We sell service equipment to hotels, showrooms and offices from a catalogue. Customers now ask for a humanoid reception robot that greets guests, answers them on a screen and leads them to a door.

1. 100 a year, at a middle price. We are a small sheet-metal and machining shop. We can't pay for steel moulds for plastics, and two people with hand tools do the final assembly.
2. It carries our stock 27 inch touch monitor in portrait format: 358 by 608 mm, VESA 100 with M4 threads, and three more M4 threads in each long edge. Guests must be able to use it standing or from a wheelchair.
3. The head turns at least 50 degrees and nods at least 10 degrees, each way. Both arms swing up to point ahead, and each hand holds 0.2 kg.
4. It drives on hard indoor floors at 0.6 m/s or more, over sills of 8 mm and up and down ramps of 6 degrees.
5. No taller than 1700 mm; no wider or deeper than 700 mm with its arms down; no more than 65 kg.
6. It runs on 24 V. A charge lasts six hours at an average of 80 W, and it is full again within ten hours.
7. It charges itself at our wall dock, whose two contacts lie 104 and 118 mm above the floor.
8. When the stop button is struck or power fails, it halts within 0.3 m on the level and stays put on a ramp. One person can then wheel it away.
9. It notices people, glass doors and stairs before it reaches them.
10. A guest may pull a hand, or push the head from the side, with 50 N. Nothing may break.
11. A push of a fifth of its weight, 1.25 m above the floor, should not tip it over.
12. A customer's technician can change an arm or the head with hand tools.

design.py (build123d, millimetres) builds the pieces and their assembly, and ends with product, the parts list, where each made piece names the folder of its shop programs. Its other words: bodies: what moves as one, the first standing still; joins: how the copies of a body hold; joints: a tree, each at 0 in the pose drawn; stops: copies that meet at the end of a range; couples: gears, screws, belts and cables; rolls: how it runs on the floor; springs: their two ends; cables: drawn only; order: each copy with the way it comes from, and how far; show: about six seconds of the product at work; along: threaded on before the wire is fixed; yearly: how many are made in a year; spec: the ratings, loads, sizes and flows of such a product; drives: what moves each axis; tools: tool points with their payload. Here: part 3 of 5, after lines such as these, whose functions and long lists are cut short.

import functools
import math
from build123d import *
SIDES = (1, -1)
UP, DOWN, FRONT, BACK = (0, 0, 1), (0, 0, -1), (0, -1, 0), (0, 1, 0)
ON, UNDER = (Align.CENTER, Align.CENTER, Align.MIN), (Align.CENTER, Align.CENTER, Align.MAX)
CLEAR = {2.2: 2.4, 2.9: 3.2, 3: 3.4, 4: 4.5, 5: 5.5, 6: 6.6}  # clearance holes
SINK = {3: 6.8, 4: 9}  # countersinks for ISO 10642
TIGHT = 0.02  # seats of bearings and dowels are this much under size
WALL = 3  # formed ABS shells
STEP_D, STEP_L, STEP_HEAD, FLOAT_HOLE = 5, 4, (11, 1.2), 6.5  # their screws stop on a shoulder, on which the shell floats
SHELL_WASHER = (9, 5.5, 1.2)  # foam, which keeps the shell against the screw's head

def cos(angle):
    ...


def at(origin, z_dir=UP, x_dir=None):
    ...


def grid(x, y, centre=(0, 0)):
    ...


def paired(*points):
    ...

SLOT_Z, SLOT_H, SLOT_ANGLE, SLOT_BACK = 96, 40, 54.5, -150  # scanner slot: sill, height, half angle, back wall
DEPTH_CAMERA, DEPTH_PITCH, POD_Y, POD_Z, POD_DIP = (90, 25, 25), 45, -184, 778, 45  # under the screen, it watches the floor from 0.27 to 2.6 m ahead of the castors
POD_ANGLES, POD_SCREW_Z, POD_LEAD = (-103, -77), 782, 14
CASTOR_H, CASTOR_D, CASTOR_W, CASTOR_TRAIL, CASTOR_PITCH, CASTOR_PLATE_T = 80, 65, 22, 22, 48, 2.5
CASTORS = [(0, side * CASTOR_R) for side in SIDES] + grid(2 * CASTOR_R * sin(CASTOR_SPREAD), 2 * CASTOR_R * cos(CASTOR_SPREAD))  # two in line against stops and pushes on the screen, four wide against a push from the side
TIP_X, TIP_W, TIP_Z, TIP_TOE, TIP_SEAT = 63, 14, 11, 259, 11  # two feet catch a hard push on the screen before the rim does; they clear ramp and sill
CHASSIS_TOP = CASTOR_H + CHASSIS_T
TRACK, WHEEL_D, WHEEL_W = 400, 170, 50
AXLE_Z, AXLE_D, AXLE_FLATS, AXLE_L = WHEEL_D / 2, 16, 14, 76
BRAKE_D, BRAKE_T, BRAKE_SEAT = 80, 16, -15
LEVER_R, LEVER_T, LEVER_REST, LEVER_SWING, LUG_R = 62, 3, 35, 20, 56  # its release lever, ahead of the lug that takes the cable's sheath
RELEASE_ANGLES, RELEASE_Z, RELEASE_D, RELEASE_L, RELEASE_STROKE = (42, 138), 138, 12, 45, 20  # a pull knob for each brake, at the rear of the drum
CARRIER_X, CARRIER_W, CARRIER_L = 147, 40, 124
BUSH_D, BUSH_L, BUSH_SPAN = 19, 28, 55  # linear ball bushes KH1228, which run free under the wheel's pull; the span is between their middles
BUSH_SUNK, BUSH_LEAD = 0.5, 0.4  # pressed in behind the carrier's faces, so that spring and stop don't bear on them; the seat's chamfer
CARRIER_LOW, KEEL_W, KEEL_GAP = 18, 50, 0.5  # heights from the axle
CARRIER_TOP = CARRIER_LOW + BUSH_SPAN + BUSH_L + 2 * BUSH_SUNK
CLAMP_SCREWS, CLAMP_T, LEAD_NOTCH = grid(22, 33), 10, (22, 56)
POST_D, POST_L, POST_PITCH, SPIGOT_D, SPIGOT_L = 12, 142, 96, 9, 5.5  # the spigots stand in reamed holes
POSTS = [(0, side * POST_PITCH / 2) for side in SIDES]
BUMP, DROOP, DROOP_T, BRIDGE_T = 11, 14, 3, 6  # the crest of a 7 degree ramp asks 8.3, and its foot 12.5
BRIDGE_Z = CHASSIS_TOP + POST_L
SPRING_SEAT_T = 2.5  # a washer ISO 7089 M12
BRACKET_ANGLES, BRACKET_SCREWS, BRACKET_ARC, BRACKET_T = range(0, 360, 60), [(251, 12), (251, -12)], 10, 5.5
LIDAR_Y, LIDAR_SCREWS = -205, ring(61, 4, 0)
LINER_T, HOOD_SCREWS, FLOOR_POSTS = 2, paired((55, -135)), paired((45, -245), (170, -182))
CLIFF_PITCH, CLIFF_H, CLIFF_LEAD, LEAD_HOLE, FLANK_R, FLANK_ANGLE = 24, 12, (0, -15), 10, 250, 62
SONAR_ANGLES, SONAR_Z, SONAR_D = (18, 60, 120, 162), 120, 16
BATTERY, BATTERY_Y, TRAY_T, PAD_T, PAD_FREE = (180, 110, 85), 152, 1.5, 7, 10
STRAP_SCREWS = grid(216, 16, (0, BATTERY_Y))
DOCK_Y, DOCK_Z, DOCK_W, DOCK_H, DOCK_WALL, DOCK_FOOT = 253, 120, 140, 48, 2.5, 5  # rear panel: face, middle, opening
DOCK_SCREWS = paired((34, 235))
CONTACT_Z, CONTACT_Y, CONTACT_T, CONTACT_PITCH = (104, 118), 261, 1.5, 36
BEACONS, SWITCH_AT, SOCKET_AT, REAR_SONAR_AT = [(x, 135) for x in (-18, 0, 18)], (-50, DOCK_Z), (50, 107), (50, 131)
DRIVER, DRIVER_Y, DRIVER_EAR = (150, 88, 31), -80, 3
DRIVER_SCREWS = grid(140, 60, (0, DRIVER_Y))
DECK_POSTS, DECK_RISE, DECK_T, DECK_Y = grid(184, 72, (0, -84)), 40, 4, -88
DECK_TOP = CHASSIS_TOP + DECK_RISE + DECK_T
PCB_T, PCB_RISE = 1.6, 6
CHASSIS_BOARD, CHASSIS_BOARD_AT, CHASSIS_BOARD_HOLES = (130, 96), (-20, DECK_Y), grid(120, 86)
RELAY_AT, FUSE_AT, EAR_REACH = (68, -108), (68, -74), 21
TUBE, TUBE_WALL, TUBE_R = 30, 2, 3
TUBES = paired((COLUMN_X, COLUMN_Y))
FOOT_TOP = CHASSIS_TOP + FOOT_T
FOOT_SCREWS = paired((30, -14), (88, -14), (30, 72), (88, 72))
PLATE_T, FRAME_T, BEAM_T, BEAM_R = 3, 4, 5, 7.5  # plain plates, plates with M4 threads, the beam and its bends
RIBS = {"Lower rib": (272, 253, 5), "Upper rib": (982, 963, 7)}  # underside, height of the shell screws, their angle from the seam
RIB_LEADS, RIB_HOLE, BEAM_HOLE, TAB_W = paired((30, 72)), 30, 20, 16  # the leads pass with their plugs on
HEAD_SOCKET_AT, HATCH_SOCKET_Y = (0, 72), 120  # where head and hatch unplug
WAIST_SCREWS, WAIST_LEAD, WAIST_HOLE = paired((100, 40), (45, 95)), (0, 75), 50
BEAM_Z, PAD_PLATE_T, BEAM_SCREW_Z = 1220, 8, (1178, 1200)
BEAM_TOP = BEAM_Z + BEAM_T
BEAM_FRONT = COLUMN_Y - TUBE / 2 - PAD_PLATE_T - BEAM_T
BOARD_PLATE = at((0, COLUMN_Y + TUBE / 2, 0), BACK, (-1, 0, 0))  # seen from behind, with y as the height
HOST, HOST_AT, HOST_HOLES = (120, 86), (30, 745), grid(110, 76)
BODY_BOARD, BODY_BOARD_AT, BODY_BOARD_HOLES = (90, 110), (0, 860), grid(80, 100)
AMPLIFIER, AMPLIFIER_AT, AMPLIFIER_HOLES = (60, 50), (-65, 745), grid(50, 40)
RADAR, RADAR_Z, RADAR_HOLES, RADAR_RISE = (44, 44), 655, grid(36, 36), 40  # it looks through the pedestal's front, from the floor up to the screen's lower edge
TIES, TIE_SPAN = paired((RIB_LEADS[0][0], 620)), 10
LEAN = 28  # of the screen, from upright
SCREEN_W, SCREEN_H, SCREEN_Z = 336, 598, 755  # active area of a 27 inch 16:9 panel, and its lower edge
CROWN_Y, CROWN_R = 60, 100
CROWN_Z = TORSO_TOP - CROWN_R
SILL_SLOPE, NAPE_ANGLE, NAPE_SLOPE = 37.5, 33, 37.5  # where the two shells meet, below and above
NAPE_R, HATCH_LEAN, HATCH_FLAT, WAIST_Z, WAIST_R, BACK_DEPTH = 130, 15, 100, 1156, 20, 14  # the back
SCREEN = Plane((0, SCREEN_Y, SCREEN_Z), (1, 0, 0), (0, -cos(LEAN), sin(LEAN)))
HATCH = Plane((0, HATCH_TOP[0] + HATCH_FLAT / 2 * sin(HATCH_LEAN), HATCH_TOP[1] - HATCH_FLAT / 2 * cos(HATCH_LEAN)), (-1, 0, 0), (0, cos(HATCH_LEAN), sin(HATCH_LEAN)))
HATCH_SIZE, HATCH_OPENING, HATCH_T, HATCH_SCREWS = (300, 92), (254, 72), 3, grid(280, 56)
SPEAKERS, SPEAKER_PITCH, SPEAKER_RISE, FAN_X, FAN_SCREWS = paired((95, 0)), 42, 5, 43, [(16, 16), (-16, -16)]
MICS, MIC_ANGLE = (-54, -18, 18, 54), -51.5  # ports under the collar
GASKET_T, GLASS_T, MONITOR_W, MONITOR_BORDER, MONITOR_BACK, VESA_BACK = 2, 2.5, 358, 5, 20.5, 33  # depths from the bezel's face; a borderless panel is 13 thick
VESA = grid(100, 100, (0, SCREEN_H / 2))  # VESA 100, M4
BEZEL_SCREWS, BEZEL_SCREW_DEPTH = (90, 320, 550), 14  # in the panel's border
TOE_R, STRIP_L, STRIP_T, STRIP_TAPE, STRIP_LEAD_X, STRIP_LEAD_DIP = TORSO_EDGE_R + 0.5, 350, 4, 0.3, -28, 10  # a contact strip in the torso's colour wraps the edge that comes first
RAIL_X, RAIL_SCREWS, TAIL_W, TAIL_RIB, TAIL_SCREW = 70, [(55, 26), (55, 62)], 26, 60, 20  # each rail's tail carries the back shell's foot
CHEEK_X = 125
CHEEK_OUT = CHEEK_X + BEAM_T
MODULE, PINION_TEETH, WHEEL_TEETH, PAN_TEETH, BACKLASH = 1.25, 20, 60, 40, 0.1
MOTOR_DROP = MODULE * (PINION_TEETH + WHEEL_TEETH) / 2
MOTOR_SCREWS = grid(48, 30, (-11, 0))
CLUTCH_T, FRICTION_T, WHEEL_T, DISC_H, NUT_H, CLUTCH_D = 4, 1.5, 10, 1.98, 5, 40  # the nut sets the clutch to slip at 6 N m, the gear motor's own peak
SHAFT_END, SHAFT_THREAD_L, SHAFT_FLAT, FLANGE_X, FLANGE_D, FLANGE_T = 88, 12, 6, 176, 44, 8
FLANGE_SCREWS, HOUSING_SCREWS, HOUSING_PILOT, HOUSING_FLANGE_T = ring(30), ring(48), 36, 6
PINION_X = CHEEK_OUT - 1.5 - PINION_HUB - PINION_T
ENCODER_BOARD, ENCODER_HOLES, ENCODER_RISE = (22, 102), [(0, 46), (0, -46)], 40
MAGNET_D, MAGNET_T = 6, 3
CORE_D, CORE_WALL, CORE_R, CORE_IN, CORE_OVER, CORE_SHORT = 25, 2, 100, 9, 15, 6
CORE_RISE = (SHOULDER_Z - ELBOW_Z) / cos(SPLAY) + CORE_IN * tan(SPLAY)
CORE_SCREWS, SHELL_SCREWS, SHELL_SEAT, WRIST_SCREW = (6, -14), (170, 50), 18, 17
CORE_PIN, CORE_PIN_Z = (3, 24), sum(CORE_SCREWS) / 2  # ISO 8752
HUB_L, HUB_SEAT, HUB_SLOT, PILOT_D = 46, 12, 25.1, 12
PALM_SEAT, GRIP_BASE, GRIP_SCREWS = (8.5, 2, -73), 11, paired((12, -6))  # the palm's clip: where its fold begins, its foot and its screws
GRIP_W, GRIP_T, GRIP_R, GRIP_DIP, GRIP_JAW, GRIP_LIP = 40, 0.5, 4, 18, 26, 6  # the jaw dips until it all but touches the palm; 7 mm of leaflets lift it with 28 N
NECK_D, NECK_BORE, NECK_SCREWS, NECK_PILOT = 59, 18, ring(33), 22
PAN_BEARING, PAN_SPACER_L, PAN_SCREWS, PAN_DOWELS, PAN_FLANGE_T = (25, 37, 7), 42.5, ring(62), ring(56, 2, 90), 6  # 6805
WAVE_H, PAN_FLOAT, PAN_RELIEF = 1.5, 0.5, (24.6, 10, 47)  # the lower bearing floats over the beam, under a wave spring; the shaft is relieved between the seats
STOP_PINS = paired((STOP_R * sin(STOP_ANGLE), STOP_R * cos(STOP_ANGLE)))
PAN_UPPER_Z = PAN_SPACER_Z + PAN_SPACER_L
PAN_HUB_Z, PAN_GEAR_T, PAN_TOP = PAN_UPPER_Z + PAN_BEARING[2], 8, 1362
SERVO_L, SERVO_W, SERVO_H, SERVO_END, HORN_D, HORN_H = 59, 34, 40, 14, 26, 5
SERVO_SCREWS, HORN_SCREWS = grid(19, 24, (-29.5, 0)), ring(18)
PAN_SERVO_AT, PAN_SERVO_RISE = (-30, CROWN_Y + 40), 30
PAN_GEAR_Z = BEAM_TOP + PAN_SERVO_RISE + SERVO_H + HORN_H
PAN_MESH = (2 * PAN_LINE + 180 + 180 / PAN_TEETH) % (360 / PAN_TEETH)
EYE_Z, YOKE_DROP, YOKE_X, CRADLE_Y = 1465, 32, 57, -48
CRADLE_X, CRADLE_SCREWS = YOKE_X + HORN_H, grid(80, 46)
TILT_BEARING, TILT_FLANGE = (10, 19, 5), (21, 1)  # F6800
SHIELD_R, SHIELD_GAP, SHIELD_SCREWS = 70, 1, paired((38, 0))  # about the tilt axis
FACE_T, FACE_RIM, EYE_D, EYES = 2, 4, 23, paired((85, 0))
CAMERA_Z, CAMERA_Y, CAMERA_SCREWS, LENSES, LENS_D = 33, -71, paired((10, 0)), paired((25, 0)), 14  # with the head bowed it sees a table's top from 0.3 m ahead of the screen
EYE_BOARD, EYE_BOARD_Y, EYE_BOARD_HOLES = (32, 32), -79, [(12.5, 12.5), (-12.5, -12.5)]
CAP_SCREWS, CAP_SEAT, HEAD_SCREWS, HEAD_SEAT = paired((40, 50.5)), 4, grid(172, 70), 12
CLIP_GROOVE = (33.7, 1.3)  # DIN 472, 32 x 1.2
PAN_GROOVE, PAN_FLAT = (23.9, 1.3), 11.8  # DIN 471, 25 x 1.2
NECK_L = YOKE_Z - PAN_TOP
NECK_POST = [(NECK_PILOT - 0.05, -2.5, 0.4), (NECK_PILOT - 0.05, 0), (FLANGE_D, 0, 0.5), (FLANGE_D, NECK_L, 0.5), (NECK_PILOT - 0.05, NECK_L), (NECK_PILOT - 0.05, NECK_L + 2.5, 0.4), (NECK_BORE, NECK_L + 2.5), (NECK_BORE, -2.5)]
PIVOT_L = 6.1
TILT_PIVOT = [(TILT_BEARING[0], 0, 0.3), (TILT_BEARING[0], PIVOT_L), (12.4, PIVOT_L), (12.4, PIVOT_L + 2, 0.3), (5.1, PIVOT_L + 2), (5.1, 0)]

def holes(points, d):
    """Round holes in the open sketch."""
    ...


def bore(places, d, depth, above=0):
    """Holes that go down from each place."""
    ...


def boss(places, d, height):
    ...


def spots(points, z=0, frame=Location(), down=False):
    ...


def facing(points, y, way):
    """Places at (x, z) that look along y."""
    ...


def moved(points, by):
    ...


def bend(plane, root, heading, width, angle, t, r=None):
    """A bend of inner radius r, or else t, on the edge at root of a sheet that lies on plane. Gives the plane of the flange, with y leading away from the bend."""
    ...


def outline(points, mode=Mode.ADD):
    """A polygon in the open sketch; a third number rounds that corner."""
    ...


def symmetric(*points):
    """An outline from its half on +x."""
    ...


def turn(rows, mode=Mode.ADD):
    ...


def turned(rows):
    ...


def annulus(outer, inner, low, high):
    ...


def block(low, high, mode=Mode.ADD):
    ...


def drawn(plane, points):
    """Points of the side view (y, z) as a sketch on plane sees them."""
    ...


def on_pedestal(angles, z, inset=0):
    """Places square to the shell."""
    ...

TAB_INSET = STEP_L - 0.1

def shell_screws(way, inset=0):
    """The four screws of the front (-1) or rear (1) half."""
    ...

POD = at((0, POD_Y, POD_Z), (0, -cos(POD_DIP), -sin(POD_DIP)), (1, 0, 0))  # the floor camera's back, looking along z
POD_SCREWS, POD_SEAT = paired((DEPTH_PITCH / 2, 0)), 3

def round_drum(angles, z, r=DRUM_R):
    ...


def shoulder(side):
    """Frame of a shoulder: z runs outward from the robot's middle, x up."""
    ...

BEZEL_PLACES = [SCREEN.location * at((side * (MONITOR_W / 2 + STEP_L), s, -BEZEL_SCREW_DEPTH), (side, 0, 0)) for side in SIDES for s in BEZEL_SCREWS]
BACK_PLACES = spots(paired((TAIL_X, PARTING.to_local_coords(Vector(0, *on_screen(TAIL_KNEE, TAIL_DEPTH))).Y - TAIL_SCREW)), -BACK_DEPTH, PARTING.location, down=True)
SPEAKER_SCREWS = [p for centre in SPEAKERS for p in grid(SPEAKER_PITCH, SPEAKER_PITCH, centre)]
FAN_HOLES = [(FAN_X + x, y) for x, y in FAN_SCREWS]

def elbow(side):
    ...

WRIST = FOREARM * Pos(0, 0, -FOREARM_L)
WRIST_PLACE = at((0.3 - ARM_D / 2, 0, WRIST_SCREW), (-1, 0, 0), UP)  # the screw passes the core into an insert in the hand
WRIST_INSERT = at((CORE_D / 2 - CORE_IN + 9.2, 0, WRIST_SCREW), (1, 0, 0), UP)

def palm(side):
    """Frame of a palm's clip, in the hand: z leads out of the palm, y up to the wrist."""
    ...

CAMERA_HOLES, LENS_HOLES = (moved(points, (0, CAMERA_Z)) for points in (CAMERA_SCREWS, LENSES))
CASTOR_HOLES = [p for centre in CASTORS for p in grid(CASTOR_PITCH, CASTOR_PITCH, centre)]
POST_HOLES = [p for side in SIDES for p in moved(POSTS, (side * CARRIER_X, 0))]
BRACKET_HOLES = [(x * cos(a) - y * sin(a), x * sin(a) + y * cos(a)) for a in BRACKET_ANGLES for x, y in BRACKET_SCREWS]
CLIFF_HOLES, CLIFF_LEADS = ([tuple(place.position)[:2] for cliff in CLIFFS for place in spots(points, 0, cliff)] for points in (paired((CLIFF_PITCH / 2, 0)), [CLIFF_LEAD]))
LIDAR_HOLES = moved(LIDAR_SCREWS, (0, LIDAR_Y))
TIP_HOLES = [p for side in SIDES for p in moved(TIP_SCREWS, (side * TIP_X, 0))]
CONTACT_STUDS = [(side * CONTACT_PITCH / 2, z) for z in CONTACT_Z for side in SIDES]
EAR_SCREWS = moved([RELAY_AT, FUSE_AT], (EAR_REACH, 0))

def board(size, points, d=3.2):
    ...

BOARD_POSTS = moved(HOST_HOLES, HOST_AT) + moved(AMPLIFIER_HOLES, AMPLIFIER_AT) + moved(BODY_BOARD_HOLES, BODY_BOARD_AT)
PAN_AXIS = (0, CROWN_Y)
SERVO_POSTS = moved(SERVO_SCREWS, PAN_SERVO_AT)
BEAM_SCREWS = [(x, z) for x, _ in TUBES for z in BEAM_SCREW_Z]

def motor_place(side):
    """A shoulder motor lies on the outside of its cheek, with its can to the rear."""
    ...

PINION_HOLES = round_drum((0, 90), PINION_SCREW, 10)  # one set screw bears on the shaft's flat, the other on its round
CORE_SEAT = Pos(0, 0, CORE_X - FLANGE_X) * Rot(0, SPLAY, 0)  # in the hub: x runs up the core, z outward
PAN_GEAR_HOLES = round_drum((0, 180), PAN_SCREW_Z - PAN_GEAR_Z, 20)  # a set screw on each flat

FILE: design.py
def make_neck_post():
    with BuildPart() as post:
        turn(NECK_POST)
        bore(spots(NECK_SCREWS, NECK_L), CLEAR[4], NECK_L)
    return post.part


TILT_SERVO = at((YOKE_X, 0, 0), (1, 0, 0), FRONT)  # in the head


def make_yoke():
    """Its origin is on the tilt axis. The left cheek holds the servo, the right one the pivot."""
    base, half, width = Plane.XY.offset(-YOKE_DROP), YOKE_X - PLATE_T, FLANGE_D + 4
    root = 2 * PLATE_T - YOKE_DROP
    with BuildPart() as yoke:
        with BuildSketch(base):
            Rectangle(2 * half, width)
            holes([(0, 0)], NECK_PILOT + 0.2)
            holes(NECK_SCREWS, CLEAR[4])
            holes(SHIELD_SCREWS, CLEAR[2.9])
        extrude(amount=PLATE_T)
        for side, cheek in ((1, [(width / 2, root + 4), (46, root + 8, 4), (46, 20, 4), (-width / 2, 20, 12)]), (-1, [(width / 2, root + 8), (10, 12, 8), (-10, 12, 8), (-width / 2, root + 8)])):
            flange = bend(base, (side * half, 0), 90 - 90 * side, width, 90, PLATE_T)
            with BuildSketch(flange):
                outline(drawn(flange, [(-width / 2, root), (width / 2, root), *cheek]))
            extrude(amount=PLATE_T, dir=flange.z_dir)
        bore(spots([(0, 0)], PLATE_T, TILT_SERVO), HORN_D + 2, PLATE_T)
        bore(spots(SERVO_SCREWS, PLATE_T, TILT_SERVO), CLEAR[3], PLATE_T)
        bore([at((-YOKE_X, 0, 0), (1, 0, 0))], 6.4, PLATE_T)  # self-clinching nut M5
    return yoke.part


def make_cradle():
    """Carries the head; its origin is on the tilt axis."""
    web, half, width = Plane((0, CRADLE_Y, 0), (1, 0, 0), BACK), CRADLE_X - PLATE_T, 30
    reach = -CRADLE_Y - 2 * PLATE_T
    with BuildPart() as cradle:
        with BuildSketch(web):
            corner = [(half, width / 2), (half - 4, width / 2), (half - 12, 30, 4)]
            outline(symmetric(*[(x, -z, *r) for x, z, *r in corner[::-1]], *corner))
            holes(CRADLE_SCREWS, CLEAR[3])
            RectangleRounded(60, 34, 8, mode=Mode.SUBTRACT)
        extrude(amount=PLATE_T)
        for side in SIDES:
            arm = bend(web, (side * half, 0), 90 - 90 * side, width, 90, PLATE_T)
            with BuildSketch(arm):
                Rectangle(width, reach, align=(Align.CENTER, Align.MIN))
                with Locations((0, reach)):
                    Circle(width / 2)
                holes(*((moved(HORN_SCREWS, (0, reach)), CLEAR[3]) if side > 0 else ([(0, reach)], TILT_BEARING[1] - TIGHT / 2)))
            extrude(amount=PLATE_T, dir=arm.z_dir)
    return cradle.part


def make_tilt_pivot():
    return turned(TILT_PIVOT)


# ---- Bought units, modelled by their outsides

CASTOR_AXLE = at((-CASTOR_TRAIL, 0, CASTOR_D / 2 - CASTOR_H), BACK, UP)


def make_castor_plate():
    with BuildPart() as plate:
        with BuildSketch():
            RectangleRounded(60, 60, 5)
            holes(grid(CASTOR_PITCH, CASTOR_PITCH), 6.2)
        extrude(amount=-CASTOR_PLATE_T)
        turn([(0, -CASTOR_PLATE_T), (29, -CASTOR_PLATE_T), (37, -5.6), (8, -5.6), (8, -12.2), (11.6, -12.2), (7.2, -14), (0, -14)])  # upper race and king pin
    return plate.part


def make_castor_fork():
    axle, inside = CASTOR_AXLE.position, CASTOR_W / 2 + 1.5
    with BuildPart() as fork:
        with BuildSketch(Plane.XZ):
            outline([(20, -10), (20, -18, 4), (axle.X + 1, axle.Z - 10, 6), (axle.X - 10, axle.Z - 4, 6), (-20, -10)])
        extrude(amount=inside + 2, both=True)
        block((-CASTOR_D, -inside, -CASTOR_H), (CASTOR_D, inside, -12), Mode.SUBTRACT)
        turn([(0, -10), (40, -10), (37, -6), (0, -6)])  # lower race
        bore([Location()], 8.2, 13)
        with Locations(CASTOR_AXLE):
            Cylinder(3, 2 * inside + 12)
        for side in SIDES:
            with BuildSketch(Plane(CASTOR_AXLE).offset(side * (inside + 2))):
                RegularPolygon(5, 6, major_radius=False)
            extrude(amount=side * 4)
    return fork.part


def make_castor_wheel():
    hub = CASTOR_W / 2 + 1.3
    half = [(6.2, hub), (14.8, hub), (14.8, 4), (CASTOR_D - 20, 4), (CASTOR_D - 15, CASTOR_W / 2), (CASTOR_D, CASTOR_W / 2, 2.5)]
    with BuildPart() as wheel:
        with Locations(CASTOR_AXLE):
            add(turned([(d, way * z, *size) for way in SIDES for d, z, *size in half[::way]]))
    return wheel.part


RIM_D = 140


def make_hub_stator():
    with BuildPart() as stator:
        turn([(0, -AXLE_L), (AXLE_D, -AXLE_L, 1), (AXLE_D, -10), (110, -10), (110, 15), (AXLE_D, 15), (AXLE_D, 21), (0, 21)])
        for side in SIDES:
            with Locations((side * (AXLE_FLATS / 2 + 2), 0, -AXLE_L)):
                Box(4, AXLE_D, AXLE_L - WHEEL_W / 2 - 5, align=ON, mode=Mode.SUBTRACT)
    return stator.part


def make_hub_rotor():
    half = WHEEL_W / 2
    return turned([(AXLE_D + 0.1, BRAKE_SEAT + 0.5), (BRAKE_D + 2, BRAKE_SEAT + 0.5), (BRAKE_D + 2, 3 - half), (RIM_D, 3 - half), (RIM_D, half - 3), (46, half - 3), (40, half), (0, half),
                   (0, 21.5), (AXLE_D + 0.1, 21.5), (AXLE_D + 0.1, 16), (111, 16), (111, -11), (AXLE_D + 0.1, -11)])


BRAKE_BACK, LEVER_SEAT, SHEATH_D, LUG_L = BRAKE_SEAT - BRAKE_T, 40, 4, 10
LEVER_Z = BRAKE_BACK + LEVER_T / 2


def make_hub_brake():
    """Fast on the axle; its springs clamp the hub whenever its coil is dead and its lever at rest."""
    face = BRAKE_BACK + LEVER_T + 0.2
    with BuildPart() as brake:
        turn([(LEVER_SEAT, BRAKE_BACK), (LEVER_SEAT, face), (BRAKE_D, face, 1), (BRAKE_D, BRAKE_SEAT), (AXLE_D, BRAKE_SEAT), (AXLE_D, BRAKE_BACK)])
        block((BRAKE_D / 2 - 3, -LUG_L / 2, face), (LUG_R + 4, LUG_L / 2, face + 2.5))
        block((LUG_R - 4, -LUG_L / 2, LEVER_Z - 3), (LUG_R + 4, LUG_L / 2, face))
        bore([at((LUG_R, LUG_L, LEVER_Z), BACK)], SHEATH_D, 2 * LUG_L)
    return brake.part

def make_brake_lever():
    """Its ring rides up ball ramps that draw the armature back; the brake's springs return it."""
    with BuildPart() as lever:
        with BuildSketch(Plane.XY.offset(BRAKE_BACK)):
            Circle(LEVER_SEAT / 2 + 8)
            with Locations((LEVER_R / 2, 0)):
                SlotCenterToCenter(LEVER_R, 9)
            holes([(0, 0)], LEVER_SEAT + 0.1)
            holes([(LEVER_R, 0)], 4)  # takes the cable's nipple
        extrude(amount=LEVER_T)
    return lever.part


RELEASE_ROD, RELEASE_FLANGE, RELEASE_THREAD_L = 6, 4, 14


def make_release_body():
    return turned([(SHEATH_D, -RELEASE_L), (9, -RELEASE_L, 0.5), (9, -RELEASE_THREAD_L), (RELEASE_D, -RELEASE_THREAD_L, 0.5), (RELEASE_D, 0), (18, 0), (18, RELEASE_FLANGE, 1),
                   (RELEASE_ROD + 0.1, RELEASE_FLANGE), (RELEASE_ROD + 0.1, 10 - RELEASE_L), (SHEATH_D, 10 - RELEASE_L)])


def make_release_knob():
    """Pulled and turned, it stays out."""
    top = RELEASE_FLANGE + 16
    return turned([(0, 10 - RELEASE_L), (RELEASE_ROD, 10 - RELEASE_L), (RELEASE_ROD, RELEASE_FLANGE + 0.2), (12, RELEASE_FLANGE + 0.2), (12, top - 9), (26, top - 6, 1), (26, top, 2), (0, top)])


def make_tyre():
    with BuildPart() as tyre:
        turn(annulus(WHEEL_D, RIM_D, -WHEEL_W / 2, WHEEL_W / 2))
        fillet(tyre.edges().filter_by(GeomType.CIRCLE).group_by(SortBy.RADIUS)[-1], 12)
    return tyre.part


def make_bush():
    return turned([(BUSH_D + 0.04, -BUSH_L, 0.8), (BUSH_D + 0.04, 0, 0.8), (POST_D + 0.04, 0), (POST_D + 0.04, -BUSH_L)])


BUFFER_L = BRIDGE_Z - AXLE_Z - CARRIER_TOP - BUMP


def make_buffer():
    return turned([(0, -BUFFER_L), (20, -BUFFER_L, 2), (20, 0), (6, 0), (6, BRIDGE_T), (0, BRIDGE_T)])


def make_scanner():
    sill = SLOT_Z - CHASSIS_TOP
    with BuildPart() as scanner:
        turn([(0, 0), (72, 0), (72, sill, 0.5), (68, sill), (54, sill + SLOT_H - 0.5, 0.8), (0, sill + SLOT_H - 0.5)])
        bore(spots(LIDAR_SCREWS, down=True), 3, 6)
    return scanner.part


def make_drop_sensor():
    with BuildPart() as sensor:
        with BuildSketch():
            RectangleRounded(CLIFF_PITCH + 8, 14, 2)
            holes(paired((CLIFF_PITCH / 2, 0)), 3.2)
        extrude(amount=-CLIFF_H)
        bore(spots(paired((4, 0)), -CLIFF_H, down=True), 5, 1)  # lamp and receiver
    return sensor.part


SONAR_L = 16


def make_sonar():
    return turned([(0, -SONAR_L), (SONAR_D, -SONAR_L, 1), (SONAR_D, 0), (20, 0), (20, 1.5, 0.8), (13, 1.5), (13, 1), (0, 1)])


def make_dock_receiver():
    return turned([(0, -10), (8, -10), (8, -DOCK_WALL), (6, -DOCK_WALL), (6, 1.5, 1.2), (0, 1.5)])


BATTERY_SOCKETS = paired((50, -35))  # discharge, charge


def make_battery():
    with BuildPart() as battery:
        Box(*BATTERY, align=ON)
        fillet(battery.edges(), 3)
        with Locations(*[(x, y, BATTERY[2]) for x, y in BATTERY_SOCKETS]):
            Box(16, 8, 8, align=ON)
    return battery.part


DRIVER_BODY = DRIVER[0] - 24


def make_wheel_driver():
    with BuildPart() as driver:
        with BuildSketch():
            RectangleRounded(*DRIVER[:2], 3)
            holes(moved(DRIVER_SCREWS, (0, -DRIVER_Y)), CLEAR[4])
        extrude(amount=DRIVER_EAR)
        Box(DRIVER_BODY, *DRIVER[1:], align=ON)
        with Locations((0, 0, DRIVER[2])):
            with GridLocations(10, 0, 11, 1):
                Box(5, DRIVER[1], 8, mode=Mode.SUBTRACT)  # fins
        with Locations((0, 0, 12)):
            Box(DRIVER_BODY + 14, 46, 12, align=ON)  # plugs
    return driver.part


def eared(size, terminals):
    """A case with a fixing ear on +x and its terminals on top."""
    with BuildPart() as case:
        with BuildSketch():
            with Locations((EAR_REACH / 2 + 1, 0)):
                SlotCenterToCenter(EAR_REACH - 2, 12)
            holes([(EAR_REACH, 0)], CLEAR[4])
        extrude(amount=2)
        Box(*size, align=ON)
        with Locations(*[(x, y, size[2]) for x, y in terminals]):
            Box(6.3, 0.8, 9, align=ON)
    return case.part


RELAY, RELAY_TABS, FUSE_BLOCK, FUSE_TABS = (28, 28, 25), [(8, 8), (8, -8), (-8, 8), (-8, -8)], (28, 20, 18), [(8, 0), (-8, 0)]


def make_relay():
    return eared(RELAY, RELAY_TABS)


def make_fuse_block():
    return eared(FUSE_BLOCK, FUSE_TABS)


def make_switch_body():
    with BuildPart() as body:
        turn([(0, -17), (22.7, -17), (22.7, 0), (26, 0), (26, 2.2, 0.8), (0, 2.2)])
        with BuildSketch(Plane.XZ):  # snap wings
            outline(symmetric((10, -DOCK_WALL + 0.3), (11.4, -DOCK_WALL + 0.3), (12.2, -DOCK_WALL - 0.5), (10, -16)))
        extrude(amount=2.5, both=True)
        Sphere(9.8, mode=Mode.SUBTRACT)
        with Locations((0, 3.5, -17), (0, -3.5, -17)):
            Box(6.3, 0.8, 8, align=UNDER)
    return body.part


def make_switch_rocker():
    with BuildPart() as rocker:
        Sphere(9.6, rotation=(0, 90, 0))
        with BuildSketch(Plane.YZ):
            outline([(-10, -6.6), (10, -3.1), (10, 5.6), (0, 2), (-10, 2)])
        extrude(amount=10, both=True, mode=Mode.INTERSECT)
    return rocker.part


def make_charge_socket():
    with BuildPart() as socket:
        turn([(0, -14), (12, -14), (12, 0), (13.8, 0), (13.8, 2, 0.5), (6.3, 2), (6.3, -8), (2.45, -8), (2.45, 1, 0.6), (0, 1)])
        with Locations((0, 0, -14), (0, 4, -14)):
            Box(2.2, 0.4, 4.5, align=UNDER)
    return socket.part


def hexagon(flats, d, height):
    with BuildSketch() as section:
        RegularPolygon(flats / 2, 6, major_radius=False, rotation=30)
        if d:
            Circle(d / 2, mode=Mode.SUBTRACT)
    extrude(section.sketch, height)


def make_socket_nut():
    with BuildPart() as nut:
        hexagon(14, 12, 4.3)
    return nut.part


STANDOFFS = {3: (5.5, 6), 4: (7, 8)}  # across flats, and length of stud and of female thread


def make_standoff(d, length):
    flats, stud = STANDOFFS[d]
    with BuildPart() as standoff:
        hexagon(flats, 0, length)
        boss([Pos(0, 0, -stud)], d, stud)
        bore([Pos(0, 0, length)], d, min(stud, length - 1.5))
    return standoff.part


def make_snap_bush(hole, panel):
    """Four slits let its barbed fingers give."""
    neck, length = hole - 0.1, panel + 0.3 * hole
    with BuildPart() as bush:
        turn([(neck - 1, -length), (hole + 0.8, -panel - 0.6), (hole + 0.8, -panel - 0.05), (neck, -panel - 0.05), (neck, 0), (hole + 4, 0), (hole + 4, 1.5, 0.5),
              (neck - 2.4, 1.5, 0.6), (neck - 2.4, -length, 0.3)])
        with Locations(Rot(0, 0, 45), Rot(0, 0, -45)):
            Box(2 * hole, 1.5, length, align=UNDER, mode=Mode.SUBTRACT)
    return bush.part


LOOM = 9


def make_cable_tie():
    """Drawn tight round a loom and the bar between two slots of the board plate."""
    with BuildPart() as tie:
        with BuildSketch():
            outline(symmetric((TIE_SPAN / 2 + 1, -1, 1), (TIE_SPAN / 2 + 1, PLATE_T + LOOM + 1, 4)))
            outline(symmetric((TIE_SPAN / 2, 0), (TIE_SPAN / 2, PLATE_T + LOOM, 3)), Mode.SUBTRACT)
        extrude(amount=1.8, both=True)
        block((-2.5, PLATE_T + LOOM, -3), (2.5, PLATE_T + LOOM + 4.5, 3))
    return tie.part


GLASS_BACK, HUMP = WALL + GASKET_T + GLASS_T, (200, 260)
MONITOR_SOCKETS, SOCKET_DEPTH = {"supply": (55, 6.5, 6.5), "video": (20, 15, 5.5), "touch": (-20, 8.5, 7.5)}, 7  # barrel, HDMI and USB B: place, width, height
MONITOR_THREADS = [([at((side * MONITOR_W / 2, s, -BEZEL_SCREW_DEPTH), (side, 0, 0)) for side in SIDES for s in BEZEL_SCREWS], 4, 7), (spots(VESA, -VESA_BACK, down=True), 4, 8)]


def monitor_socket(name):
    """The floor of a socket in the top of the monitor's hump."""
    return at((MONITOR_SOCKETS[name][0], (SCREEN_H + HUMP[1]) / 2 - SOCKET_DEPTH, 6 - VESA_BACK), BACK, (1, 0, 0))


def make_monitor_case():
    with BuildPart() as case:
        block((-MONITOR_W / 2, -MONITOR_BORDER, -MONITOR_BACK), (MONITOR_W / 2, SCREEN_H + MONITOR_BORDER, -GLASS_BACK))
        chamfer(case.faces().sort_by(Axis.Z)[0].edges(), 4)  # its pan is drawn
        with Locations((0, SCREEN_H / 2, -VESA_BACK)):
            Box(*HUMP, VESA_BACK - MONITOR_BACK, align=ON)
        for name, (_, wide, high) in MONITOR_SOCKETS.items():
            with Locations(monitor_socket(name)):
                Box(wide, high, SOCKET_DEPTH, align=ON, mode=Mode.SUBTRACT)
        for places, d, depth in MONITOR_THREADS:
            bore(places, d, depth)
    return case.part


def make_monitor_glass():
    with BuildPart() as glass:
        block((1 - MONITOR_W / 2, -MONITOR_BORDER, -GLASS_BACK), (MONITOR_W / 2 - 1, SCREEN_H + MONITOR_BORDER, GLASS_T - GLASS_BACK))
    return glass.part


def make_contact_strip():
    """As it lies round the torso's toe; its origin is on that edge's axis."""
    with BuildPart() as strip:
        with BuildSketch(Plane.XY.rotated((180 - LEAN, 0, 0))):
            with Locations((0, TOE_R + STRIP_TAPE + STRIP_T / 2)):
                RectangleRounded(STRIP_L, STRIP_T, 1)
        revolve(axis=Axis.X, revolution_arc=90 + LEAN - SILL_SLOPE)
    return strip.part


HOST_PLUGS = {"supply": (-30, -36), "radar": (-15, -36), "bus": (0, -36), "floor camera": (30, -36), "touch": (34, 22),
              "sound": (-40, 36), "video": (-24, 36), "camera": (-8, 36), "microphones": (8, 36), "fan": (24, 36), "body": (40, 36)}
AMPLIFIER_PLUGS, PLUG_H = {"left": (-13, 19), "right": (0, 19), "input": (13, 19)}, 6


def module(size, points, plugs, sink):
    """A bought board with its sockets and heat sink."""
    with BuildPart() as unit:
        add(board(size, points))
        with Locations(*[(x, y, PCB_T) for x, y in plugs.values()]):
            Box(11, 6, PLUG_H, align=ON)
        with Locations((0, 0, PCB_T)):
            Box(sink, sink, 2, align=ON)
            with GridLocations(sink / 8, 0, 8, 1):
                Box(1.2, sink, 10, align=ON)
    return unit.part


def make_host():
    return module(HOST, HOST_HOLES, HOST_PLUGS, 44)


def make_amplifier():
    return module(AMPLIFIER, AMPLIFIER_HOLES, AMPLIFIER_PLUGS, 20)


RADAR_SOCKET = at((0, -RADAR[1] / 2, PCB_T + 1.5), FRONT, UP)


def make_radar():
    """Its aerials lie on the chip's package, and look along z."""
    with BuildPart() as radar:
        add(board(RADAR, RADAR_HOLES))
        with Locations((0, 0, PCB_T)):
            Box(15, 15, 1.2, align=ON)
        with Locations(RADAR_SOCKET):
            Box(3, 9, 7, align=UNDER)
    return radar.part


MIC_T = 5


def make_microphones():
    """Its front is curved to the shell, and its origin is on the crown's axis."""
    inside = CROWN_R - WALL - 0.1
    with BuildPart() as array:
        block((min(MICS) - 10, -5, inside - MIC_T), (max(MICS) + 10, 5, CROWN_R))
        Cylinder(inside, 200, rotation=(0, 90, 0), mode=Mode.INTERSECT)
        bore(spots([(x, 0) for x in MICS], inside), 2, 1.5)
    return array.part


def make_stop_body():
    return turned([(0, -13), (22, -13), (22, 0), (29.5, 0), (29.5, 11, 1), (18.3, 11), (18.3, 5), (0, 5)])


def make_stop_head():
    with BuildPart() as head:
        turn([(0, 10.2), (18, 10.2), (18, 20), (40, 20, 1), (40, 39), (0, 39)])
        fillet(head.edges().group_by(Axis.Z)[-1].filter_by(GeomType.CIRCLE), 9.5)
    return head.part


def make_stop_nut():
    with BuildPart() as nut:
        turn(annulus(29, 22, -8, -2))
        with PolarLocations(14.5, 12):
            Cylinder(1.45, 8, align=UNDER, mode=Mode.SUBTRACT)
    return nut.part


def make_stop_contacts():
    with BuildPart() as contacts:
        block((-14.5, -14.5, -19), (14.5, 14.5, -13))
        with Locations(*[(side * 5, 0, -19) for side in SIDES]):
            Box(9.7, 38, 28, align=UNDER)
        bore(spots(grid(10, 28), -47, down=True), 6.5, 2)  # terminal screws
    return contacts.part


SPEAKER_FLANGE = 0.8


def make_speaker():
    with BuildPart() as speaker:
        with BuildSketch():
            Circle(26)
            with GridLocations(SPEAKER_PITCH, SPEAKER_PITCH, 2, 2):
                Circle(3.4)
            with Locations(Rot(0, 0, 45), Rot(0, 0, -45)):
                Rectangle(SPEAKER_PITCH / cos(45), 6.7)
            holes(grid(SPEAKER_PITCH, SPEAKER_PITCH), 3.4)
        extrude(amount=SPEAKER_FLANGE)
        turn([(0, -32), (38, -32), (38, -29), (40, -29), (40, -21), (38, -21), (38, -18), (44, -18), (46.8, 0), (46.8, 2), (0, 2)])
        turn([(0, -10), (17, -14), (38, 2), (0, 2)], Mode.SUBTRACT)  # cone and dust cap
        with Locations((3, -21, -19), (-3, -21, -19)):
            Box(2.4, 5, 0.5)
    return speaker.part


def make_fan_frame():
    with BuildPart() as frame:
        with BuildSketch():
            RectangleRounded(40, 40, 3.4)
            Circle(18.7, mode=Mode.SUBTRACT)
            holes(grid(*(2 * v for v in FAN_SCREWS[0])), 3.5)
        extrude(amount=10)
        boss([Location()], 21, 2)
        boss([Location()], 3, 8)
        with PolarLocations(14.5, 3):
            Box(10, 3, 2, align=ON)
    return frame.part


def make_fan_rotor():
    with BuildPart() as rotor:
        turn([(3.1, 2.1), (21, 2.1), (21, 9.5, 0.8), (0, 9.5), (0, 8.1), (3.1, 8.1)])
        with Locations(*[Rot(0, 0, k * 360 / 7) * Pos(13.5, 0, 6) * Rot(38, 0, 0) for k in range(7)]):
            Box(8.6, 8.5, 0.8)
    return rotor.part


GEARBOX, CAN, MOTOR_END = (58, 40, 33), (31.5, 52), 18
CAN_BACK = MOTOR_END - GEARBOX[0] - CAN[1]


def make_worm_gearbox():
    with BuildPart() as gearbox:
        with BuildSketch():
            with Locations((MOTOR_END - GEARBOX[0] / 2, 0)):
                RectangleRounded(*GEARBOX[:2], 3)
        extrude(amount=-GEARBOX[2])
        boss([Location()], 13, 1)
        bore([Pos(0, 0, 1)], 8.1, GEARBOX[2] + 1)
        bore(spots(MOTOR_SCREWS), 4, 6)
    return gearbox.part


def make_worm_motor():
    with BuildPart() as motor:
        boss([at((CAN_BACK, 0, -GEARBOX[2] / 2), (1, 0, 0))], *CAN)
        boss([at((CAN_BACK - 2.4, 0, -GEARBOX[2] / 2), (1, 0, 0))], 12.6, 2.4)
    return motor.part


MOTOR_TAGS = [at((CAN_BACK - 8, side * 10.4, -GEARBOX[2] / 2), (-1, 0, 0), UP) for side in SIDES]


def make_worm_tags():
    with BuildPart() as tags:
        with Locations(*MOTOR_TAGS):
            Box(2.8, 0.5, 8, align=UNDER)
    return tags.part


def make_worm_shaft():
    with BuildPart() as shaft:
        turn([(0, -GEARBOX[2]), (8, -GEARBOX[2], 0.4), (8, 15, 0.4), (0, 15)])
        block((3, -4, 3), (4, 4, 15), Mode.SUBTRACT)
    return shaft.part


def make_core_pin():
    """Drawn as it sits, closed up by its holes."""
    d, length = CORE_PIN
    with BuildPart() as pin:
        turn([(d, -length / 2, 0.3), (d, length / 2, 0.3), (0.6 * d, length / 2), (0.6 * d, -length / 2)])
        block((0, -0.2, -length / 2), (d, 0.2, length / 2), Mode.SUBTRACT)
    return pin.part


def make_friction_disc():
    return turned(annulus(CLUTCH_D, 15.3, 0, FRICTION_T))


def make_disc_spring():
    """Drawn as set, at 600 N; free, it is 2.15 high."""
    return turned([(16.3, 0), (31.5, DISC_H - 1.25), (31.5, DISC_H), (16.3, 1.25)])


def make_clutch_nut():
    with BuildPart() as nut:
        turn([(25, 0, 0.5), (25, NUT_H, 1.5), (15, NUT_H), (15, 0)])
        with PolarLocations(12.5, 4):
            Box(4, 4, 2 * NUT_H, mode=Mode.SUBTRACT)
    return nut.part


def circlip(groove, way, width, lug, gap):
    """As it sits in its groove; it thins toward its lugs. way is 1 on a shaft and -1 in a bore."""
    r = groove / 2
    with BuildPart() as clip:
        with BuildSketch():
            Circle(max(r, r + way * lug))
            Circle(min(r, r + way * lug), mode=Mode.SUBTRACT)
            with BuildSketch(mode=Mode.INTERSECT):
                Circle(r + lug if way < 0 else r)
                with Locations((0, way * 0.2 * width)):
                    Circle(r + way * 0.8 * width, mode=Mode.ADD if way > 0 else Mode.SUBTRACT)
                Rectangle(gap + 9, groove, align=(Align.CENTER, Align.MAX))
            Rectangle(gap, groove, align=(Align.CENTER, Align.MAX), mode=Mode.SUBTRACT)
            holes(paired((gap / 2 + 2.2, -math.sqrt((r + way * lug / 2) ** 2 - (gap / 2 + 2.2) ** 2))), 2)
        extrude(amount=1.2)
    return clip.part


def make_bore_circlip():
    return circlip(CLIP_GROOVE[0], -1, 3.2, 5.4, 6.6)


def make_shaft_circlip():
    return circlip(PAN_GROOVE[0], 1, 3, 4.4, 4.2)


def inner_ring(size):
    d, outside, width = size
    return annulus(d + 0.32 * (outside - d), d, 0, width)


def outer_ring(size):
    return [(size[1], 0, 0.3), (size[1], size[2], 0.3), *[(d + 0.1, z) for d, z in inner_ring(size)[1::-1]]]


def make_inner_ring(size):
    return turned(inner_ring(size))


def make_outer_ring(size):
    return turned(outer_ring(size))


def make_flanged_ring():
    with BuildPart() as flanged:
        turn(outer_ring(TILT_BEARING))
        turn(annulus(TILT_FLANGE[0], TILT_BEARING[1] - 1, TILT_BEARING[2] - TILT_FLANGE[1], TILT_BEARING[2]))
    return flanged.part


HORN_SUNK = 3
SERVO_THREADS = spots(SERVO_SCREWS) + spots(SERVO_SCREWS, -SERVO_H, down=True)


def make_servo_case():
    with BuildPart() as case:
        with BuildSketch():
            with Locations((SERVO_END - SERVO_L / 2, 0)):
                RectangleRounded(SERVO_L, SERVO_W, 3)
        extrude(amount=-SERVO_H)
        bore([Location()], HORN_D + 0.4, HORN_SUNK + 0.1)
        bore([Location()], 10.1, 12.1)
        bore(SERVO_THREADS, 3, 7)
    return case.part


def make_servo_horn():
    with BuildPart() as horn:
        turn([(0, -12), (10, -12), (10, -HORN_SUNK), (HORN_D, -HORN_SUNK), (HORN_D, HORN_H, 0.4), (8, HORN_H), (8, HORN_H - 2), (0, HORN_H - 2)])
        bore(spots(HORN_SCREWS, HORN_H), 3, 7)
    return horn.part


def make_camera():
    """Its origin is on the board's front, and z runs along the lens."""
    with BuildPart() as camera:
        with Locations((0, 0, -PCB_T)):
            add(board((68, 16), CAMERA_SCREWS, 2.4))
            Box(10, 5, 4, align=UNDER)
        with Locations(*LENSES):
            Box(LENS_D, LENS_D, 8, align=ON)
            add(turned([(0, 8), (12, 8), (12, 14), (LENS_D, 14), (LENS_D, 19), (7, 19), (5, 18.5), (0, 18.5)]))
    return camera.part


def make_floor_camera():
    """Its origin is on its back, and z runs along the lenses."""
    with BuildPart() as camera:
        with BuildSketch():
            RectangleRounded(*DEPTH_CAMERA[:2], 10)
        extrude(amount=DEPTH_CAMERA[2])
        bore(spots([(-25, 0), (0, 0), (25, 0)], DEPTH_CAMERA[2]), 9, 0.6)  # two lenses and the projector
        bore(spots(POD_SCREWS, down=True), 3, 5)
    return camera.part


def make_wave_spring():
    """Drawn as the room that it fills, at 40 N; free, it is 3 high."""
    return turned(annulus(36.5, 31, 0, WAVE_H))


def make_shell_washer():
    return turned(annulus(*SHELL_WASHER[:2], 0, SHELL_WASHER[2]))


HEAD_SOCKET_TAIL, HEAD_PLUG_L = -19, 44


def make_head_socket():
    return turned([(0, HEAD_SOCKET_TAIL), (11, HEAD_SOCKET_TAIL), (11, -15), (16, -15), (16, 0), (20, 0), (20, 4, 0.4), (12, 4), (12, -5), (0, -5)])


def make_head_socket_nut():
    with BuildPart() as nut:
        hexagon(19, 16, 3)
    return nut.part


def make_head_plug():
    """It drops through the neck's bore."""
    return turned([(0, -5), (12, -5, 0.5), (12, 4), (16.5, 4, 0.5), (16.5, HEAD_PLUG_L, 2), (0, HEAD_PLUG_L)])


HATCH_SOCKET_L, HATCH_PLUG_END, HATCH_PIN_Z, HATCH_PIN_PITCH = 17, 26, 8, 3


def make_hatch_socket():
    with BuildPart() as socket:
        block((-12, 0, 0), (12, HATCH_SOCKET_L, 2))
        block((-9.5, 0, 2), (9.5, HATCH_SOCKET_L, HATCH_PIN_Z + 5.5))
        block((-8, 10, HATCH_PIN_Z - 4), (8, HATCH_SOCKET_L, HATCH_PIN_Z + 4), Mode.SUBTRACT)
    return socket.part


def make_hatch_plug():
    with BuildPart() as plug:
        block((-8, 10, HATCH_PIN_Z - 4), (8, HATCH_PLUG_END, HATCH_PIN_Z + 4))
        block((-2, HATCH_SOCKET_L + 2, HATCH_PIN_Z + 4), (2, HATCH_PLUG_END - 2, HATCH_PIN_Z + 7))  # latch
        block((-2, 12, HATCH_PIN_Z + 5.5), (2, HATCH_SOCKET_L + 2, HATCH_PIN_Z + 7))
    return plug.part


# ---- Standard parts

HEADS = {"ISO4762": {3: (5.5, 3), 4: (7, 4), 5: (8.5, 5), 6: (10, 6)}, "ISO7380": {3: (5.7, 1.65), 4: (7.6, 2.2), 5: (9.5, 2.75)}, "TAPPING": {2.2: (4.2, 1.8), 2.9: (5.5, 2.4)}}
WASHER_T = 1.6
WASHER_SIZES = {6: (6.4, WASHER_T), 12: (13, SPRING_SEAT_T)}


@functools.cache
def make_standard(name):
    kind, size = name.split()
    d, length = (*map(float, size.lstrip("M").split("x")), 0)[:2]
    tip, top = [(0, -length), (d, -length, d / 10)], None
    with BuildPart() as piece:
        if kind in HEADS:
            across, top = HEADS[kind][d]
            turn([*tip, (d, 0), (across, 0), (across, top, top * (0.1 if kind == "ISO4762" else 0.65)), (0, top)])
        elif kind in ("ISO10642", "ISO4026"):
            top = 0
            turn([*tip, *([(d, -0.62 * d), (2.24 * d, 0)] if kind == "ISO10642" else [(d, 0)]), (0, 0)])
        elif kind == "STEP":
            across, top = STEP_HEAD
            turn([(0, -STEP_L - length), (d, -STEP_L - length, d / 10), (d, -STEP_L), (STEP_D, -STEP_L), (STEP_D, 0), (across, 0), (across, top, top / 2), (0, top)])
        elif kind == "ISO7089":
            inside, thick = WASHER_SIZES[d]
            turn(annulus(2 * d, inside, 0, thick))
        elif kind == "ISO4032":
            hexagon(5.5, d, 2.4)
        elif kind in ("ISO2338", "MAGNET", "STUD"):
            turn([(0, 0), (d, 0, 0.3), (d, length, 0.3), (0, length)])
        else:
            turn({"INSERT": annulus(d + 1, d, -length, 0), "STANDOFF": annulus(7.1, d, 0, length), "CLINCH": [(6.4, -0.9), (6.4, 0), *annulus(8.7, d, 0, 2)[:3], (d, -0.9)]}[kind])
        if top is not None:
            with BuildSketch(Plane.XY.offset(top)):
                RegularPolygon(0.3 * d, 6, major_radius=False)
            extrude(amount=-0.4 * d, mode=Mode.SUBTRACT)
    return piece.part


# ---- Where things go; of a pair, the left one comes first

CASTOR_PLACES = [Pos(x, y, CASTOR_H) * Rot(0, 0, -90) for x, y in CASTORS]
CARRIERS = [Pos(side * CARRIER_X, 0, AXLE_Z) for side in SIDES]
WHEELS = [at((side * TRACK / 2, 0, AXLE_Z), (side, 0, 0), UP) for side in SIDES]
LEVERS = [wheel * Rot(0, 0, side * LEVER_REST) for wheel, side in zip(WHEELS, SIDES)]
BUSHES = [place for carrier in CARRIERS for place in spots(POSTS, CARRIER_TOP - BUSH_SUNK, carrier) + spots(POSTS, CARRIER_LOW + BUSH_SUNK, carrier, down=True)]
SONARS = round_drum(SONAR_ANGLES, SONAR_Z) + facing([REAR_SONAR_AT], DOCK_Y, 1)
SWITCH_PLACE, SOCKET_PLACE = facing([SWITCH_AT, SOCKET_AT], DOCK_Y, 1)
BATTERY_Z = CHASSIS_TOP + TRAY_T
CHASSIS_BOARD_PLACE = Pos(*CHASSIS_BOARD_AT, DECK_TOP + PCB_RISE)
GUSSETS = [at((x, y + way * TUBE / 2, FOOT_TOP), (way, 0, 0), (0, way, 0)) for x, y in TUBES for way in SIDES]
RIB_BUSHES = [place for low, _, _ in RIBS.values() for place in spots(RIB_LEADS, low + FRAME_T)]
HOST_PLACE, AMPLIFIER_PLACE, BODY_BOARD_PLACE = (BOARD_PLATE * Pos(*centre, PLATE_T + PCB_RISE) for centre in (HOST_AT, AMPLIFIER_AT, BODY_BOARD_AT))
RADAR_PLACE = facing([(0, RADAR_Z)], BOARD_PLATE.position.Y - RADAR_RISE, -1)[0]
CROWN, HEAD, PAN = Pos(*PAN_AXIS, CROWN_Z), Pos(*PAN_AXIS, EYE_Z), Pos(*PAN_AXIS, BEAM_TOP)
SPEAKER_PLACES = spots(SPEAKERS, -SPEAKER_RISE - SPEAKER_FLANGE, HATCH.location)
FAN_PLACE = spots([(FAN_X, 0)], -SPEAKER_RISE, HATCH.location, down=True)[0]
STOP_PLACE = HATCH.location * Pos(0, 0, HATCH_T) * Rot(0, 0, 90)
SHOULDERS, MOTORS, ELBOWS = ([place(side) for side in SIDES] for place in (shoulder, motor_place, elbow))
PINIONS = [shoulder(side) * Pos(-MOTOR_DROP, 0, PINION_X) * Rot(0, 0, side * 90 + 180 / PINION_TEETH) for side in SIDES]
ENCODERS = [shoulder(side) * Pos(0, 0, CHEEK_X - ENCODER_RISE - PCB_T) * Rot(0, 0, 90 - 90 * side) for side in SIDES]
HUBS = [place * Pos(0, 0, FLANGE_X) for place in SHOULDERS]
CORES = [elbow(side) * Pos(-side * CORE_IN, 0, 0) for side in SIDES]
CORE_PINS = [core * at((0, 0, CORE_RISE + CORE_PIN_Z), BACK, UP) for core in CORES]
FOREARMS = [elbow(side) * WRIST * Rot(0, 0, 90 - 90 * side) for side in SIDES]
GRIPS = [elbow(side) * WRIST * palm(side) for side in SIDES]
PAN_BEARINGS = [PAN * Pos(0, 0, PAN_FLOAT), Pos(*PAN_AXIS, PAN_UPPER_Z)]
PAN_GEAR_PLACE = Pos(*PAN_AXIS, PAN_GEAR_Z) * Rot(0, 0, -90)
PAN_SERVO = Pos(*PAN_SERVO_AT, PAN_GEAR_Z - HORN_H)
SERVOS, HORNS = [PAN_SERVO, HEAD * TILT_SERVO], [PAN_SERVO * Rot(0, 0, PAN_MESH), HEAD * TILT_SERVO]
PIVOT = HEAD * at((-YOKE_X - PLATE_T, 0, 0), (-1, 0, 0), UP)
TILT_BEARING_PLACE = PIVOT * Pos(0, 0, CRADLE_X - YOKE_X + TILT_FLANGE[1] - TILT_BEARING[2])
HEAD_SOCKET = Pos(*HEAD_SOCKET_AT, RIBS["Upper rib"][0] + FRAME_T)
HATCH_SOCKET = Pos(0, HATCH_SOCKET_Y, WAIST_Z + WALL)
SHELL_PLACES = shell_screws(-1, TAB_INSET - STEP_L) + shell_screws(1, TAB_INSET - STEP_L)
CAMERA_PLACE = HEAD * facing([(0, CAMERA_Z)], CAMERA_Y, -1)[0]
EYE_BOARDS = [HEAD * place for place in facing(EYES, EYE_BOARD_Y + PCB_T, -1)]


def on_shoulders(*places, points=((0, 0),), down=False):
    return [place for frame in SHOULDERS for x in places for place in spots(points, x, frame, down)]


def in_head(places):
    return [HEAD * place for place in places]


FIXINGS = {  # the standard part and its places; each goes in against its own z
    "Castor screw": ("ISO4762 M6x8", spots(CASTOR_HOLES, CASTOR_H - CASTOR_PLATE_T, down=True)),
    "Drop sensor screw": ("ISO4762 M3x16", spots(CLIFF_HOLES, CASTOR_H - CLIFF_H, down=True)),
    "Tip screw": ("ISO4762 M4x16", spots(TIP_HOLES, CASTOR_H - TIP_SEAT, down=True)),
    "Post washer": ("ISO7089 M6", spots(POST_HOLES, CASTOR_H, down=True)),
    "Post screw": ("ISO4762 M6x16", spots(POST_HOLES, CASTOR_H - WASHER_T, down=True)),
    "Spring seat": ("ISO7089 M12", spots(POST_HOLES, AXLE_Z + CARRIER_TOP)),
    "Bridge screw": ("ISO4762 M6x16", spots(POST_HOLES, BRIDGE_Z + BRIDGE_T)),
    "Clamp screw": ("ISO4762 M6x20", [p for carrier in CARRIERS for p in spots(CLAMP_SCREWS, -AXLE_FLATS / 2 - CLAMP_T, carrier, down=True)]),
    "Floor standoff": ("STANDOFF M4x10", spots(FLOOR_POSTS, SLOT_Z, down=True)),
    "Floor screw": ("ISO4762 M4x12", spots(FLOOR_POSTS, CASTOR_H, down=True)),
    "Scanner screw": ("ISO10642 M3x10", spots(LIDAR_HOLES, CASTOR_H + (SINK[3] - 2.24 * 3) / 2, down=True)),
    "Hood screw": ("ISO4762 M4x8", spots(HOOD_SCREWS, CHASSIS_TOP + LINER_T)),
    "Foot screw": ("ISO4762 M6x12", spots(FOOT_SCREWS, FOOT_TOP)),
    "Driver screw": ("ISO4762 M4x8", spots(DRIVER_SCREWS, CHASSIS_TOP + DRIVER_EAR)),
    "Deck screw": ("ISO4762 M4x10", spots(DECK_POSTS, DECK_TOP)),
    "Relay screw": ("ISO4762 M4x6", spots(EAR_SCREWS, DECK_TOP + 2)),
    "Chassis board screw": ("ISO4762 M3x5", spots(CHASSIS_BOARD_HOLES, PCB_T, CHASSIS_BOARD_PLACE)),

    "Strap screw": ("ISO4762 M5x8", spots(STRAP_SCREWS, BATTERY_Z + TRAY_T)),
    "Contact stud": ("STUD M3x16", facing(CONTACT_STUDS, CONTACT_Y + CONTACT_T, -1)),
    "Contact nut": ("ISO4032 M3", facing(CONTACT_STUDS, DOCK_Y - DOCK_WALL, -1)),
    "Dock screw": ("ISO4762 M4x10", spots(DOCK_SCREWS, CHASSIS_TOP + DOCK_FOOT)),
    "Bracket screw": ("ISO7380 M4x10", spots(BRACKET_HOLES, CHASSIS_TOP + BRACKET_T)),
    "Pedestal screw": ("STEP M4x6", SHELL_PLACES),
    "Floor camera screw": ("ISO4762 M3x6", spots(POD_SCREWS, -POD_SEAT, POD, down=True)),
    "Pod screw": ("TAPPING 2.9x9.5", [place * Rot(180, 0, 0) for place in on_pedestal(POD_ANGLES, POD_SCREW_Z, WALL + 0.03)]),
    "Waist screw": ("ISO7380 M4x8", spots(WAIST_SCREWS, WAIST_Z + WALL)),
    "Beam screw": ("ISO4762 M6x12", facing(BEAM_SCREWS, BEAM_FRONT, -1)),
    "Rail screw": ("ISO4762 M5x8", spots(paired(*RAIL_SCREWS), BEAM_TOP + PLATE_T)),
    "VESA screw": ("ISO4762 M4x8", spots(VESA, -VESA_BACK - PLATE_T, SCREEN.location, down=True)),
    "Board screw": ("ISO4762 M3x5", spots(BOARD_POSTS, PLATE_T + PCB_RISE + PCB_T, BOARD_PLATE)),
    "Radar screw": ("ISO4762 M3x6", spots(RADAR_HOLES, PCB_T, RADAR_PLACE)),
    "Back screw": ("ISO7380 M4x8", BACK_PLACES),
    "Bezel screw": ("STEP M4x6", BEZEL_PLACES),
    "Hatch screw": ("ISO7380 M4x10", spots(HATCH_SCREWS, HATCH_T, HATCH.location)),
    "Speaker screw": ("TAPPING 2.9x6.5", spots(SPEAKER_SCREWS, -SPEAKER_RISE - SPEAKER_FLANGE, HATCH.location, down=True)),
    "Fan screw": ("TAPPING 2.9x16", spots(FAN_HOLES, -SPEAKER_RISE - 10, HATCH.location, down=True)),
    "Stop pin": ("ISO2338 6x12", spots(STOP_PINS, 0, PAN, down=True)),
    "Motor screw": ("ISO7380 M4x10", [p for motor in MOTORS for p in spots(MOTOR_SCREWS, BEAM_T, motor)]),
    "Pinion screw": ("ISO4026 M4x6", [pinion * place * Pos(0, 0, -flat) for pinion in PINIONS for place, flat in zip(PINION_HOLES, (1, 0))]),
    "Housing screw": ("ISO4762 M4x10", on_shoulders(CHEEK_OUT + HOUSING_FLANGE_T, points=HOUSING_SCREWS)),
    "Encoder magnet": ("MAGNET 6x3", on_shoulders(SHAFT_END + MAGNET_T, down=True)),
    "Encoder screw": ("ISO4762 M3x6", [p for encoder in ENCODERS for p in spots(ENCODER_HOLES, 0, encoder, down=True)]),
    "Hub screw": ("ISO4762 M5x20", on_shoulders(FLANGE_X + HUB_SEAT, points=FLANGE_SCREWS)),
    "Core screw": ("ISO7380 M5x35", [p for hub in HUBS for p in spots([(x, 0) for x in CORE_SCREWS], CORE_D / 2, hub * CORE_SEAT)]),
    "Shell insert": ("INSERT M4x8", [core * p for core in CORES for p in facing([(0, z) for z in SHELL_SCREWS], -CORE_D / 2 - 0.5, 1)]),
    "Shell screw": ("ISO4762 M4x40", [core * p for core in CORES for p in facing([(0, z) for z in SHELL_SCREWS], SHELL_SEAT, 1)]),
    "Wrist insert": ("INSERT M4x8", [forearm * WRIST_INSERT for forearm in FOREARMS]),
    "Wrist screw": ("ISO10642 M4x40", [forearm * WRIST_PLACE for forearm in FOREARMS]),
    "Palm insert": ("INSERT M3x6", [p for place in GRIPS for p in spots(GRIP_SCREWS, 0, place)]),
    "Palm screw": ("ISO7380 M3x8", [p for place in GRIPS for p in spots(GRIP_SCREWS, GRIP_T, place)]),
    "Pan dowel": ("ISO2338 4x10", spots(PAN_DOWELS, -BEAM_T, PAN)),
    "Pan housing screw": ("ISO4762 M4x10", spots(PAN_SCREWS, PAN_FLANGE_T, PAN)),
    "Pan gear screw": ("ISO4026 M4x8", [PAN_GEAR_PLACE * place * Pos(0, 0, PAN_FLAT + 8 - 20) for place in PAN_GEAR_HOLES]),
    "Servo post screw": ("ISO4762 M3x10", spots(SERVO_POSTS, BEAM_Z, down=True)),
    "Servo gear screw": ("ISO4762 M3x12", spots(HORN_SCREWS, HORN_H + PAN_GEAR_T, HORNS[0])),
    "Neck screw": ("ISO4762 M4x80", spots(NECK_SCREWS, PLATE_T - YOKE_DROP, HEAD)),
    "Shield screw": ("TAPPING 2.9x9.5", spots(SHIELD_SCREWS, PLATE_T - YOKE_DROP, HEAD)),
    "Tilt servo screw": ("ISO7380 M3x8", spots(SERVO_SCREWS, PLATE_T, SERVOS[1])),
    "Horn screw": ("ISO4762 M3x8", spots(HORN_SCREWS, HORN_H + PLATE_T, HORNS[1])),
    "Pivot nut": ("CLINCH M5", spots([(0, 0)], -PLATE_T, PIVOT, down=True)),
    "Pivot screw": ("ISO4762 M5x16", [PIVOT * Pos(0, 0, PIVOT_L + 2)]),
    "Head insert": ("INSERT M3x6", in_head(facing(CRADLE_SCREWS, CRADLE_Y, 1) + facing(HEAD_SCREWS, 0, 1))),
    "Cradle screw": ("ISO4762 M3x8", in_head(facing(CRADLE_SCREWS, CRADLE_Y + PLATE_T, 1))),
    "Camera screw": ("TAPPING 2.2x6.5", in_head(facing(CAMERA_HOLES, CAMERA_Y + PCB_T, 1))),
